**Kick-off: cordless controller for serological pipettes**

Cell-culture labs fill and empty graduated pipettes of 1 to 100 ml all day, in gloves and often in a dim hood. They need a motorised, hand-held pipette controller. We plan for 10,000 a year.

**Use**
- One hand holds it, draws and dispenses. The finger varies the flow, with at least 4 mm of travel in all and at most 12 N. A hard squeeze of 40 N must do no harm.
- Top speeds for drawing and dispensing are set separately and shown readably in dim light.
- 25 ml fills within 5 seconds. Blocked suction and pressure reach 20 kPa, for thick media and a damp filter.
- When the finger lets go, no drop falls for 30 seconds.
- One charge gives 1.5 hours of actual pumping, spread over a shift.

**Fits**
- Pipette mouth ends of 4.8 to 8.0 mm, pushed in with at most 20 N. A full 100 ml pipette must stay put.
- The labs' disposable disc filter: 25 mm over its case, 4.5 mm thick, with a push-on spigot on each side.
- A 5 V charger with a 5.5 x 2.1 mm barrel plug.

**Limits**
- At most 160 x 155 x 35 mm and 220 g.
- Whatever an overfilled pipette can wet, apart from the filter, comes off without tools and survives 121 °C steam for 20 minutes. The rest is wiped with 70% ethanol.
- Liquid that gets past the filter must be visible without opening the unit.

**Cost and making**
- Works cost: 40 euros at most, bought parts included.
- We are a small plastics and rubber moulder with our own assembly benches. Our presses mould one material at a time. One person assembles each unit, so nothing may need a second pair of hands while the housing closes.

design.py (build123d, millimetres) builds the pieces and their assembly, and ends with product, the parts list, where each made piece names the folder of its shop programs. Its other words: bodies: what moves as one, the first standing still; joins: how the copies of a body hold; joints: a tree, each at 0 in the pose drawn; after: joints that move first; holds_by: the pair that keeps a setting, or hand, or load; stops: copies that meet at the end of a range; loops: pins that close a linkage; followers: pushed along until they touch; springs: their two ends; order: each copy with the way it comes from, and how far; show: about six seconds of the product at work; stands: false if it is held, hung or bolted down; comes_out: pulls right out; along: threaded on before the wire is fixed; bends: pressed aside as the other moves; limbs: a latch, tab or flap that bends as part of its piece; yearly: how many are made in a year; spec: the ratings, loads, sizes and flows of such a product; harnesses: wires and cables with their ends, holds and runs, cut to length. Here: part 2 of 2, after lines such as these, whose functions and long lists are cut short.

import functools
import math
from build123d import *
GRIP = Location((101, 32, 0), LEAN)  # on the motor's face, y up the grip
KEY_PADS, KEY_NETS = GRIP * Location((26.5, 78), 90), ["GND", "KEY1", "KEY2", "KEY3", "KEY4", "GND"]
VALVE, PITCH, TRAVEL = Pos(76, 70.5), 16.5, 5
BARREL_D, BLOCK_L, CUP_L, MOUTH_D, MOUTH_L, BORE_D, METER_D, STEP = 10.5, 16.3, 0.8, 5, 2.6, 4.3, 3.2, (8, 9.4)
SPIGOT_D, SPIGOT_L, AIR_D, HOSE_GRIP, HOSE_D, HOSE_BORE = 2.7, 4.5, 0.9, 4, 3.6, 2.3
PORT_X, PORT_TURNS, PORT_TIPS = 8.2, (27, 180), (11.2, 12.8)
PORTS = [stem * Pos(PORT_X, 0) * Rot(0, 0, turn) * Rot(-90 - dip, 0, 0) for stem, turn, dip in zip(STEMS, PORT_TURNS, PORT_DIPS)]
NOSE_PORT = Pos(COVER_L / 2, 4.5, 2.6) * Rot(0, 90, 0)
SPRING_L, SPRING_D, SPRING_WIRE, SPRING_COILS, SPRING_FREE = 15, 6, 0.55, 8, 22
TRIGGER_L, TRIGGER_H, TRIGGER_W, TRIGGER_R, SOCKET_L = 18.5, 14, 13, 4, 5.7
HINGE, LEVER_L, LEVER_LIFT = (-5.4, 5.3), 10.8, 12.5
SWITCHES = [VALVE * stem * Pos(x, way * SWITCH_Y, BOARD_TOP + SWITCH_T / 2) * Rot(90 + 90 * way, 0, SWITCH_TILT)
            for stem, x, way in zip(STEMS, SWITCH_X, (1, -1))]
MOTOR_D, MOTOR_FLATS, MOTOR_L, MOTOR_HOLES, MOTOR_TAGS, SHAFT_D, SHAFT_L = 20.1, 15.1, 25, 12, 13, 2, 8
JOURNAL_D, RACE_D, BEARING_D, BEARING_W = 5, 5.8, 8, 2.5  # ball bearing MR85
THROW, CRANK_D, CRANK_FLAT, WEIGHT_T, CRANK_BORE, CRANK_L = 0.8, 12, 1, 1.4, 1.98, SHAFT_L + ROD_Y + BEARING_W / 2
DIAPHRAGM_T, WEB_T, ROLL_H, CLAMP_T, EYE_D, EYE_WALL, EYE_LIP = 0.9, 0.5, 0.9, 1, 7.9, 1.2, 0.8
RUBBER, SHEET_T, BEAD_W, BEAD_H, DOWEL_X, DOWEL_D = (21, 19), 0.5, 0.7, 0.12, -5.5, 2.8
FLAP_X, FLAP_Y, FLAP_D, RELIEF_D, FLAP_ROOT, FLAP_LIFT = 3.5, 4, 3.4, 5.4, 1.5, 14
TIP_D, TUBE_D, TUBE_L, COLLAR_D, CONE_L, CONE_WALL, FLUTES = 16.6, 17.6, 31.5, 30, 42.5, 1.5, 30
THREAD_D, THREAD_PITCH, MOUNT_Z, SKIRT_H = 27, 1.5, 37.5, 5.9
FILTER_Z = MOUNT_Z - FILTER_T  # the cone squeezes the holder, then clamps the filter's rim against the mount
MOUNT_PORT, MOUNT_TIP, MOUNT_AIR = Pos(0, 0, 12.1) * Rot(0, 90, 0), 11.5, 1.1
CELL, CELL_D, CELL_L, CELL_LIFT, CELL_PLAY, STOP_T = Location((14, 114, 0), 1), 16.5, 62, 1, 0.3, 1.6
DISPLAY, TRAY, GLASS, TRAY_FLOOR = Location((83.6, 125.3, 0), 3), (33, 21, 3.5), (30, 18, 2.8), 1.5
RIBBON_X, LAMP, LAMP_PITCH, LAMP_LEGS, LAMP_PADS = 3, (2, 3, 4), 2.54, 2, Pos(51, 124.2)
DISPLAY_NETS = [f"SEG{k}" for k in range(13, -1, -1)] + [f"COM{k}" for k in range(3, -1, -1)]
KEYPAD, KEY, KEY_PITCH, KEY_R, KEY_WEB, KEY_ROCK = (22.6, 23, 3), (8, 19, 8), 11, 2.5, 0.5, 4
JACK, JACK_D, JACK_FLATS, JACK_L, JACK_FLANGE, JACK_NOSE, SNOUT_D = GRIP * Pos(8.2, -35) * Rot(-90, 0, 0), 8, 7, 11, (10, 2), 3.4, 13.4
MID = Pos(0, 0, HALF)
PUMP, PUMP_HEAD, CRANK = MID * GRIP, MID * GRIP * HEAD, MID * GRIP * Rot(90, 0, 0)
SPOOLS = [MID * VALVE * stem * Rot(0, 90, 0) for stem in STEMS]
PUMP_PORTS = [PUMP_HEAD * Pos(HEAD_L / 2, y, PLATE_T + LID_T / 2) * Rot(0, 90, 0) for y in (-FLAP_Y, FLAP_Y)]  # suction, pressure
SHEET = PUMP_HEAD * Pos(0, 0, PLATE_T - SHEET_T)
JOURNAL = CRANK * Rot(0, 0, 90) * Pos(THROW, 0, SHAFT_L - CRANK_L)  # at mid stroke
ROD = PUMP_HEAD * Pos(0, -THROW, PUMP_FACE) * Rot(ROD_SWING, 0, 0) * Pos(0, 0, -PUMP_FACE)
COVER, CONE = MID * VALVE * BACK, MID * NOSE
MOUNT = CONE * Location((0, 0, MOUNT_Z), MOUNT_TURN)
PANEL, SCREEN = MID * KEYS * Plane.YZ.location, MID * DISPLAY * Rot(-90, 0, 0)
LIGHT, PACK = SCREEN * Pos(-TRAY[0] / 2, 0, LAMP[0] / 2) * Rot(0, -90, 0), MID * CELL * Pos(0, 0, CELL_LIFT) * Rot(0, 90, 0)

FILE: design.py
def at(frame, x=0.0, y=0.0, z=0.0):
    return [round(v, 4) for v in (frame * Pos(x, y, z)).position]


def along(frame, x=0, y=0, z=0):
    return [round(v, 6) for v in (frame * Pos(x, y, z)).position - frame.position]


def made(name, material, finish, **more):
    return {name: {"folder": name.lower().replace(" ", "_"), "material": material, "finish": finish, **more}}


def copies(name, count):
    return [f"{name}-{k + 1}" for k in range(count)]


def put(names, way, travel=40):
    return {"put": names if isinstance(names, list) else [names], "from": way, "travel": travel}


def terminal(copy, by, frame, z=0.0, **more):
    """Where wires or a hose leave a piece, along the frame's z."""
    return {"on": copy, "by": by, "at": at(frame, z=z), "out": along(frame, z=1), "row": along(frame, y=1), **more}


def tail(copy, frame, tip=SPIGOT_L):
    """A hose pushed over a spigot."""
    return terminal(copy, "fitting", frame, tip - HOSE_GRIP)


def pads(ref, board="Main board-1"):
    return {"board": board, "ref": ref}


def harness(name, after, a, b, run, of):
    return {"name": name, "after": after, "ends": {"a": a, "b": b}, "runs": [["a", *run, "b"]], **of}


def pair(plus, minus, amps, size="AWG26", pins=(1, 2)):
    return {"wires": [[net, f"a.{k}", f"b.{k}", f"{size} {colour}", amps] for net, k, colour in zip((plus, minus), pins, ("red", "black"))]}


def ribbon(nets, pitch, colour):
    cores = [[net, str(k), str(k), colour, 0.001] for k, net in enumerate(nets, 1)]
    return {"cables": [{"kind": f"{colour} FFC {len(nets)}-way {pitch} pitch", "from": "a", "to": "b", "cores": cores}]}


def pumping(act, quarters):
    strokes = [{"motor": 90 * k, "pressure flap": FLAP_LIFT * (k % 4 == 0), "suction flap": FLAP_LIFT * (k % 4 == 2)} for k in quarters]
    return [{"move": {act: TRAVEL}, "seconds": 0.6}, *[{"move": move, "seconds": 0.15, "steady": True} for move in strokes],
            {"move": dict.fromkeys([act, *FLAPS], 0), "seconds": 0.6}]


def handling(name, grip, place, by, curve, **move):
    return {"act": name, "from": curve[0][0], "to": curve[-1][0], "grip": grip, "at": place, "hold": "Right shell-1", "by": by,
            "curve": curve, "source": "worked", **move}


HOSE = {"cables": [{"kind": f"clear silicone hose, bore {HOSE_BORE}", "d": HOSE_D, "from": "a", "to": "b"}]}
CONE_THREAD = {"male": False, "d": THREAD_D, "pitch": THREAD_PITCH, "from": [0, 0, CONE_L], "to": [0, 0, MOUNT_Z - 1]}
MOUNT_THREAD = {"male": True, "d": THREAD_D, "pitch": THREAD_PITCH, "from": [0, 0, 0], "to": [0, 0, SKIRT_H - 0.3]}
MOTOR = "small brushed DC motor 130SH, 3.7 V 2.2 W, 6500 rpm free, stall 8.5 mNm, two M2 face holes"
BEARING = "shielded ball bearing MR85ZZ, 5 x 8 x 2.5, radial play MC5"
SWITCH = "subminiature microswitch with lever, 13 x 6, 3 A, right-angle PCB legs"
ACTS, FLAPS, LEGS = ["fill", "dispense"], ["suction flap", "pressure flap"], ["Left-hand switch legs", "Right-hand switch legs"]
LEFT, AHEAD, BEHIND, BELOW = [0, 0, 1], [-1, 0, 0], [1, 0, 0], [0, -1, 0]
FRONT, REAR, UP_GRIP, DOWN_GRIP = along(GRIP, x=-1), along(GRIP, x=1), along(GRIP, y=1), along(GRIP, y=-1)
TURNS = 360 * (CONE_L - MOUNT_Z) / THREAD_PITCH
ON_PIPETTE = "Nose cone-1", at(CONE, z=TUBE_L / 2), ["Pipette holder-1"]
ON_CONE = "Nose cone-1", at(CONE, z=MOUNT_Z), [["Pipette holder-1", "Filter-1"]]
ON_FILTER = "Filter-1", at(CONE, z=FILTER_Z + 1), [["Filter adapter-1", "Filter-1"]]

product = {
    "name": "Cordless serological pipette controller",
    "yearly": 10000,
    "pieces": {
        **made("Right shell", "PC", "clear"), **made("Left shell", "PC", "clear"),
        **made("Nose cone", "PP", "white plastic", threads=[CONE_THREAD]),
        **made("Nose mount", "PP", "clear", threads=[MOUNT_THREAD]),  # clarified grade, shows liquid past the filter
        **made("Pipette holder", "silicone", "#c9c4b8 rubber"), **made("Filter adapter", "silicone", "clear"),
        **made("Trigger", "ABS", "white plastic"), **made("Valve stem", "acetal (POM)", "white plastic"),
        **made("Spring", "stainless steel 304", "stainless steel"),
        **made("Valve block", "ABS", "white plastic"), **made("Valve cover", "ABS", "white plastic", set=True),
        **made("Pump frame", "ABS", "#efe9c0 plastic"), **made("Chamber plate", "ABS", "#efe9c0 plastic"),
        **made("Port cover", "ABS", "#efe9c0 plastic"),
        **made("Pump rod", "acetal (POM)", "white plastic"), **made("Clamp plate", "acetal (POM)", "white plastic"),
        **made("Diaphragm", "silicone", "black rubber"), **made("Valve sheet", "rubber EPDM", "black rubber"),
        **made("Eccentric", "brass C360", "brass"), **made("Pump pad", "silicone", "clear"),
        **made("Main board", "FR4", "#0c7a4a plastic"), **made("Key board", "FR4", "#0c7a4a plastic"),
        **made("Keypad", "silicone", "#5c5d68 rubber"), **made("Display tray", "PC", "white plastic"),
        **made("Cell cushion", "foam", "black rubber"),
        "Shell screw": {"bought": "TAPPING 2.9x13"}, "Pump screw": {"bought": "TAPPING 2.2x13"},
        "Rod screw": {"bought": "TAPPING 1.7x6"},
        "Motor screw": {"bought": "countersunk screw ISO 7046 M2 x 4, with locking patch", "material": "steel", "finish": "zinc steel",
                        "grams": 0.1, "threads": [{"male": True, "d": 2, "pitch": 0.4, "from": [0, 0, -1], "to": [0, 0, -4]}]},
        "Front O-ring": {"bought": "ORING 2.5x1", "material": "rubber NBR 50 Shore A"},
        "Rear O-ring": {"bought": "ORING 1.5x1", "material": "rubber NBR 50 Shore A"},
        "Bearing inner ring": {"bought": BEARING, "material": "bearing steel 100Cr6", "finish": "steel", "grams": 0.12},
        "Bearing outer ring": {"bought": BEARING, "material": "bearing steel 100Cr6", "finish": "steel", "grams": 0.22},
        "Backlight LED": {"bought": "rectangular LED 2 x 3 x 4, white, 3 V 20 mA", "material": "epoxy", "finish": "clear", "grams": 0.05},
        "Filter": {"bought": "disc filter 25 mm, 0.45 um hydrophobic PTFE membrane", "material": "PP", "finish": "white plastic", "grams": 1.7},
        "Motor": {"bought": MOTOR, "material": "steel", "finish": "zinc steel", "grams": 16.1,
                  "threads": [{"male": False, "d": 2, "pitch": 0.4, "from": [0, y, 0], "to": [0, y, -3.5]} for y in (-MOTOR_HOLES / 2, MOTOR_HOLES / 2)]},
        "Motor shaft": {"bought": MOTOR, "material": "steel", "finish": "steel", "grams": 0.8},
        "Switch": {"bought": SWITCH, "material": "pbt", "finish": "black plastic", "grams": 0.45},
        "Switch lever": {"bought": SWITCH, "material": "stainless steel 301", "finish": "stainless steel", "grams": 0.1},
        **{name: {"bought": SWITCH, "material": "brass", "finish": "silver-plated", "grams": 0.07} for name in LEGS},
        # the thermistor works on the pack's own protection board, so only two leads come out
        "Battery": {"bought": "sleeved Li-ion battery pack 16.5 x 62, 3.7 V 1200 mAh, with protection board, thermistor and leads",
                    "material": "steel", "finish": "black plastic", "grams": 36},
        "Display": {"bought": "segment LCD glass 30 x 18, transflective, 3 V, for an 18-way heat-seal ribbon",
                    "material": "glass", "finish": "#4b5054 plastic", "grams": 3.4},
        "Charging jack": {"bought": "DC barrel socket 5.5 x 2.1, flanged, solder tags, 12 V 1 A",
                          "material": "PA6", "finish": "black plastic", "grams": 1.5}},
    "bodies": {
        "frame": ["Right shell-1"],
        **{act: [f"Trigger-{k}", f"Valve stem-{k}", f"Front O-ring-{k}", f"Rear O-ring-{k}"] for k, act in enumerate(ACTS, 1)},
        **{f"{act} lever": [f"Switch lever-{k}"] for k, act in enumerate(ACTS, 1)},
        "crank": ["Motor shaft-1", "Eccentric-1", "Bearing inner ring-1"],
        "rod": ["Pump rod-1", "Bearing outer ring-1", "Clamp plate-1", "Rod screw-1"],
        "cone": ["Nose cone-1", "Pipette holder-1"],
        "filter": ["Filter-1"]},
    "joins": [
        ["Eccentric-1", "Motor shaft-1", "press"],
        ["Bearing inner ring-1", "Eccentric-1", "press"], ["Bearing outer ring-1", "Pump rod-1", "press"],
        ["Valve cover-1", "Valve block-1", "weld"],  # ultrasonic, all round the ledge
        ["Backlight LED-1", "Display tray-1", "glue"], ["Cell cushion-1", "Main board-1", "glue"],  # clear cement; self-adhesive
        *[[f"Trigger-{k}", f"Valve stem-{k}", "press"] for k in (1, 2)],
        *[[f"{name}-1", "Main board-1", "solder"] for name in LEGS],
        # squeezed rubber, which a hand pulls out for cleaning
        ["Pipette holder-1", "Nose cone-1", "press"], ["Filter adapter-1", "Nose mount-1", "press"]],
    "joints": [
        *[{"name": act, "type": "slide", "on": "frame", "moves": act, "at": at(spool, z=BLOCK_L / 2), "axis": BEHIND, "range": [0, TRAVEL]}
          for act, spool in zip(ACTS, SPOOLS)],
        *[{"name": f"{act} switch", "type": "hinge", "on": "frame", "moves": f"{act} lever", "at": at(MID * place, *HINGE),
           "axis": along(place, z=-1), "range": [0, LEVER_LIFT]} for act, place in zip(ACTS, SWITCHES)],
        {"name": "motor", "type": "hinge", "on": "frame", "moves": "crank", "at": at(CRANK), "axis": DOWN_GRIP},
        {"name": "rod", "type": "hinge", "on": "crank", "moves": "rod", "at": at(JOURNAL, z=BEARING_W / 2), "axis": DOWN_GRIP},
        {"name": "cone", "type": "screw", "on": "frame", "moves": "cone", "at": at(MOUNT), "axis": BELOW, "pitch": THREAD_PITCH,
         "range": [0, TURNS], "comes_out": True},
        {"name": "filter", "type": "slide", "on": "frame", "moves": "filter", "at": at(MOUNT), "axis": BELOW, "range": [0, 7],
         "comes_out": True, "after": {"cone": TURNS}, "holds_by": ["Filter adapter-1", "Filter-1"]}],
    "limbs": [
        *[{"name": f"{act} speed", "of": "Keypad-1", "box": [[x - KEY[0] / 2, -KEY[1] / 2, 1], [x + KEY[0] / 2, KEY[1] / 2, KEY[2]]],
           "at": at(PANEL, x, 0, KEYPAD[2]), "axis": UP_GRIP, "range": [-KEY_ROCK, KEY_ROCK]} for act, x in zip(ACTS, (KEY_PITCH / 2, -KEY_PITCH / 2))],
        *[{"name": flap, "of": "Valve sheet-1", "box": [[FLAP_ROOT, y - FLAP_D / 2, 0], [FLAP_X + FLAP_D / 2, y + FLAP_D / 2, SHEET_T]],
           "at": at(SHEET, FLAP_ROOT, y, SHEET_T / 2), "axis": along(SHEET, y=-y / FLAP_Y), "range": [0, FLAP_LIFT]}
          for flap, y in zip(FLAPS, (-FLAP_Y, FLAP_Y))]],
    "loops": [{"between": ["frame", "rod"], "type": "slot", "at": at(ROD, z=-DIAPHRAGM_T / 2), "axis": DOWN_GRIP, "along": FRONT}],
    "bends": [["Diaphragm-1", "Pump rod-1"], ["Diaphragm-1", "Clamp plate-1"]],
    "stops": [{"joint": "cone", "at": 0, "between": ["Nose cone-1", "Filter-1"]}] + [stop for k, act in enumerate(ACTS, 1) for stop in (
        {"joint": act, "at": 0, "between": [f"Trigger-{k}", "Right shell-1"]},  # its flange meets both shells
        {"joint": act, "at": TRAVEL, "between": [f"Valve stem-{k}", "Valve cover-1"]})],
    "followers": [{"joint": f"{act} switch", "between": [f"Switch lever-{k}", f"Trigger-{k}"], "toward": -1} for k, act in enumerate(ACTS, 1)],
    "springs": [{"copy": f"Spring-{k + 1}", "from": ["frame", at(spool)], "to": [ACTS[k], at(spool, z=-SPRING_L)]} for k, spool in enumerate(SPOOLS)],
    "harnesses": [
        harness("Charging leads", "Charging jack-1", pads("J2"), terminal("Charging jack-1", "solder", MID * JACK, JACK_L + 3, pitch=4),
                [82, at(PUMP, -10, 17, 3), at(PUMP, -9, 15, -7), at(PUMP, 2, 13, -12), at(PUMP, 6, -12, -11.5)], pair("VIN", "GND", 0.25)),
        harness("Motor leads", "@pump", pads("J3"), terminal("Motor-1", "solder", CRANK * Rot(180, 0, 0), MOTOR_L + 3, pitch=MOTOR_TAGS),
                [30, at(PUMP, 10, 29, 0)], pair("VBAT", "MOTOR", 0.6, "AWG28")),
        harness("Battery leads", "Battery-1", pads("BT1"), terminal("Battery-1", "lead", PACK * Pos(1, -0.5), CELL_L, pitch=2),
                [25, [86, 114.5, 20]], pair("CELL", "GND", 0.6)),
        harness("Key ribbon", "@keys", pads("J4"), pads("J1", "Key board-1"), [21], ribbon(KEY_NETS, 2, "white")),
        # heat-sealed to glass and board, not soldered
        harness("Display ribbon", "@screen", pads("J5"),
                terminal("Display-1", "lead", SCREEN * Pos(RIBBON_X, 7.7, TRAY_FLOOR) * Rot(180, 0, -90), pitch=1), [13], ribbon(DISPLAY_NETS, 1, "grey")),
        harness("Backlight leads", "@screen", pads("D3"), terminal("Backlight LED-1", "solder", LIGHT, LAMP[2] + LAMP_LEGS, pitch=LAMP_PITCH),
                [18], pair("VBAT", "LAMP", 0.01, "AWG30", (2, 1))),
        harness("Pressure hose", "@valves", tail("Port cover-1", PUMP_PORTS[1]),
                tail("Valve block-1", MID * VALVE * PORTS[1], PORT_TIPS[1]), [32.5], HOSE),
        harness("Suction hose", "@valves", tail("Port cover-1", PUMP_PORTS[0]),
                tail("Valve block-1", MID * VALVE * PORTS[0], PORT_TIPS[0]),
                [111, [80, 50, 23], [93.6, 63, 25.3], [89.5, 82, 25.5], [85, 99, 26], [77, 104.5, 19]], HOSE),
        harness("Nose hose", "Battery-1", tail("Valve cover-1", COVER * NOSE_PORT),
                tail("Nose mount-1", MOUNT * MOUNT_PORT, MOUNT_TIP), [93, [70, 110.5, 26], [40, 108.5, 25], [20, 108.5, 25]], HOSE)],
    "order": [
        {"group": "big end", "steps": [{"put": ["Pump rod-1"]}, put(["Bearing outer ring-1", "Bearing inner ring-1"], DOWN_GRIP),
                                       put("Eccentric-1", DOWN_GRIP)]},
        {"group": "pump", "steps": [
            {"put": ["Pump frame-1"]}, put(["Motor-1", "Motor shaft-1"], UP_GRIP), put(copies("Motor screw", 2), DOWN_GRIP),
            {"put": ["@big end"], "path": [along(GRIP, *move) for move in ((0, -CRANK_L - 0.1), (2.4, 0), (0, -1), (1.2, 0), (0, -20))]},
            put("Diaphragm-1", FRONT), put("Clamp plate-1", FRONT), put("Rod screw-1", FRONT), put("Chamber plate-1", FRONT),
            put("Valve sheet-1", FRONT), put("Port cover-1", FRONT), put(copies("Pump screw", 4), FRONT)]},
        *[{"group": f"{act} stem", "steps": [{"put": [f"Valve stem-{k}"]}, put(f"Spring-{k}", BEHIND), put(f"Front O-ring-{k}", BEHIND),
                                             put(f"Rear O-ring-{k}", BEHIND), put(f"Trigger-{k}", AHEAD)]}
          for k, act in enumerate(ACTS, 1)],
        {"group": "valves", "steps": [
            {"put": ["Valve block-1"]}, put("Valve cover-1", REAR), put("@fill stem", AHEAD), put("@dispense stem", AHEAD)]},
        {"group": "board", "steps": [{"put": ["Main board-1"]}, *[put([f"Switch-{k}", f"Switch lever-{k}", f"{LEGS[k - 1]}-1"], LEFT) for k in (1, 2)]]},
        {"group": "keys", "steps": [{"put": ["Key board-1"]}, put("Keypad-1", REAR)]},
        {"group": "screen", "steps": [{"put": ["Display tray-1"]}, put("Backlight LED-1", along(LIGHT, z=1)), put("Display-1", along(SCREEN, z=1))]},
        {"group": "nose", "steps": [{"put": ["Nose cone-1"]}, put("Pipette holder-1", [0, 1, 0], 50)]},
        {"put": ["Right shell-1"]},
        *[put(name, LEFT) for name in ("Pump pad-1", "@board", "Charging jack-1", "@pump", "@valves", "Nose mount-1", "@screen", "@keys",
                                       "Cell cushion-1", "Battery-1", "Pump pad-2", "Left shell-1")],
        put(copies("Shell screw", 3), [0, 0, -1]), put("Filter adapter-1", BELOW), put("Filter-1", BELOW), put("@nose", BELOW)],
    "show": [{"light": True, "seconds": 0.3}, *pumping("fill", range(1, 13)), *pumping("dispense", range(13, 25))],
    "stands": False,
    "spec": {
        "size": [144, 138, 31], "grams": 190, "volts": 3.7, "watts": 2.2, "run_hours": 2, "bar": 0.4, "range_c": [10, 40],
        "mates": [["Pipette holder-1", "nose"], ["Filter-1", "luer male"]],
        "wetted": ["Pipette holder-1", "Filter-1", "Nose cone-1"],  # only when a pipette is overfilled
        "meets": ["water", "ethanol", "autoclave"],  # only cone, holder and adapter are autoclaved, the housing is wiped
        "loads": [{"joint": act, "newtons": 40} for act in ACTS],
        "flows": [
            {"of": "air", "bar": 0.4, "in": at(CONE, z=3), "out": at(MOUNT * MOUNT_PORT, z=MOUNT_TIP - 1), "bore": 0.8},
            {"of": "air", "bar": 0.4, "in": at(PUMP_PORTS[0], z=SPIGOT_L - 1), "out": at(PUMP_PORTS[1], z=SPIGOT_L - 1),
             "open": dict.fromkeys(FLAPS, FLAP_LIFT), "shut": dict.fromkeys(FLAPS, 0)},
            *[{"of": "air", "bar": 0.4, "in": at(MID * VALVE * port, z=tip - 1), "out": at(COVER * NOSE_PORT, z=SPIGOT_L - 1),
               "open": {act: TRAVEL}, "shut": {act: 0}} for act, port, tip in zip(ACTS, PORTS, PORT_TIPS)]],
        "acts": [
            handling("push pipette in", *ON_PIPETTE, [[0, 0], [2, 3], [6, 3], [10, 8.5], [13, 17]], mate="serological pipette"),
            handling("key press", "Keypad-1", at(PANEL, KEY_PITCH / 2, 1 - KEY[1] / 2, KEY[2]), ["Keypad-1"],
                     [[0, 0], [1.5, 1.3], [3, 3.7], [3.3, 3.3], [KEY_ROCK, 5.5]], joint="fill speed"),
            *[handling(f"press {act} trigger", f"Trigger-{k}", at(SPOOLS[k - 1], z=1 - SPRING_L - TRIGGER_L),
                       [f"Spring-{k}", *[[f"{end} O-ring-{k}", "Valve block-1"] for end in ("Front", "Rear")]],
                       [[0, 5.7], [1, 6.5], [2, 8.2], [3.5, 9.1], [TRAVEL, 9.9]], joint=act) for k, act in enumerate(ACTS, 1)],
            handling("pull pipette out", *ON_PIPETTE, [[0, 14], [3, 7], [7, 2.5], [11, 2.5], [13, 0]], mate="serological pipette"),
            handling("unscrew nose cone", *ON_CONE, [[0, 150], [15, 25], [120, 8], [TURNS, 8]], joint="cone"),
            handling("pull filter out", *ON_FILTER, [[0, 11], [3.5, 3], [7, 0]], joint="filter"),
            handling("push filter in", *ON_FILTER, [[7, 0], [3.5, 4], [0, 15]], joint="filter"),
            handling("screw nose cone on", *ON_CONE, [[TURNS, 8], [120, 8], [15, 25], [0, 250]], joint="cone"),
            handling("plug charger in", "Charging jack-1", at(MID * JACK), ["contact spring"], [[0, 0], [4, 8], [9.5, 5]],
                     mate="barrel plug 5.5 x 2.1")]},
}
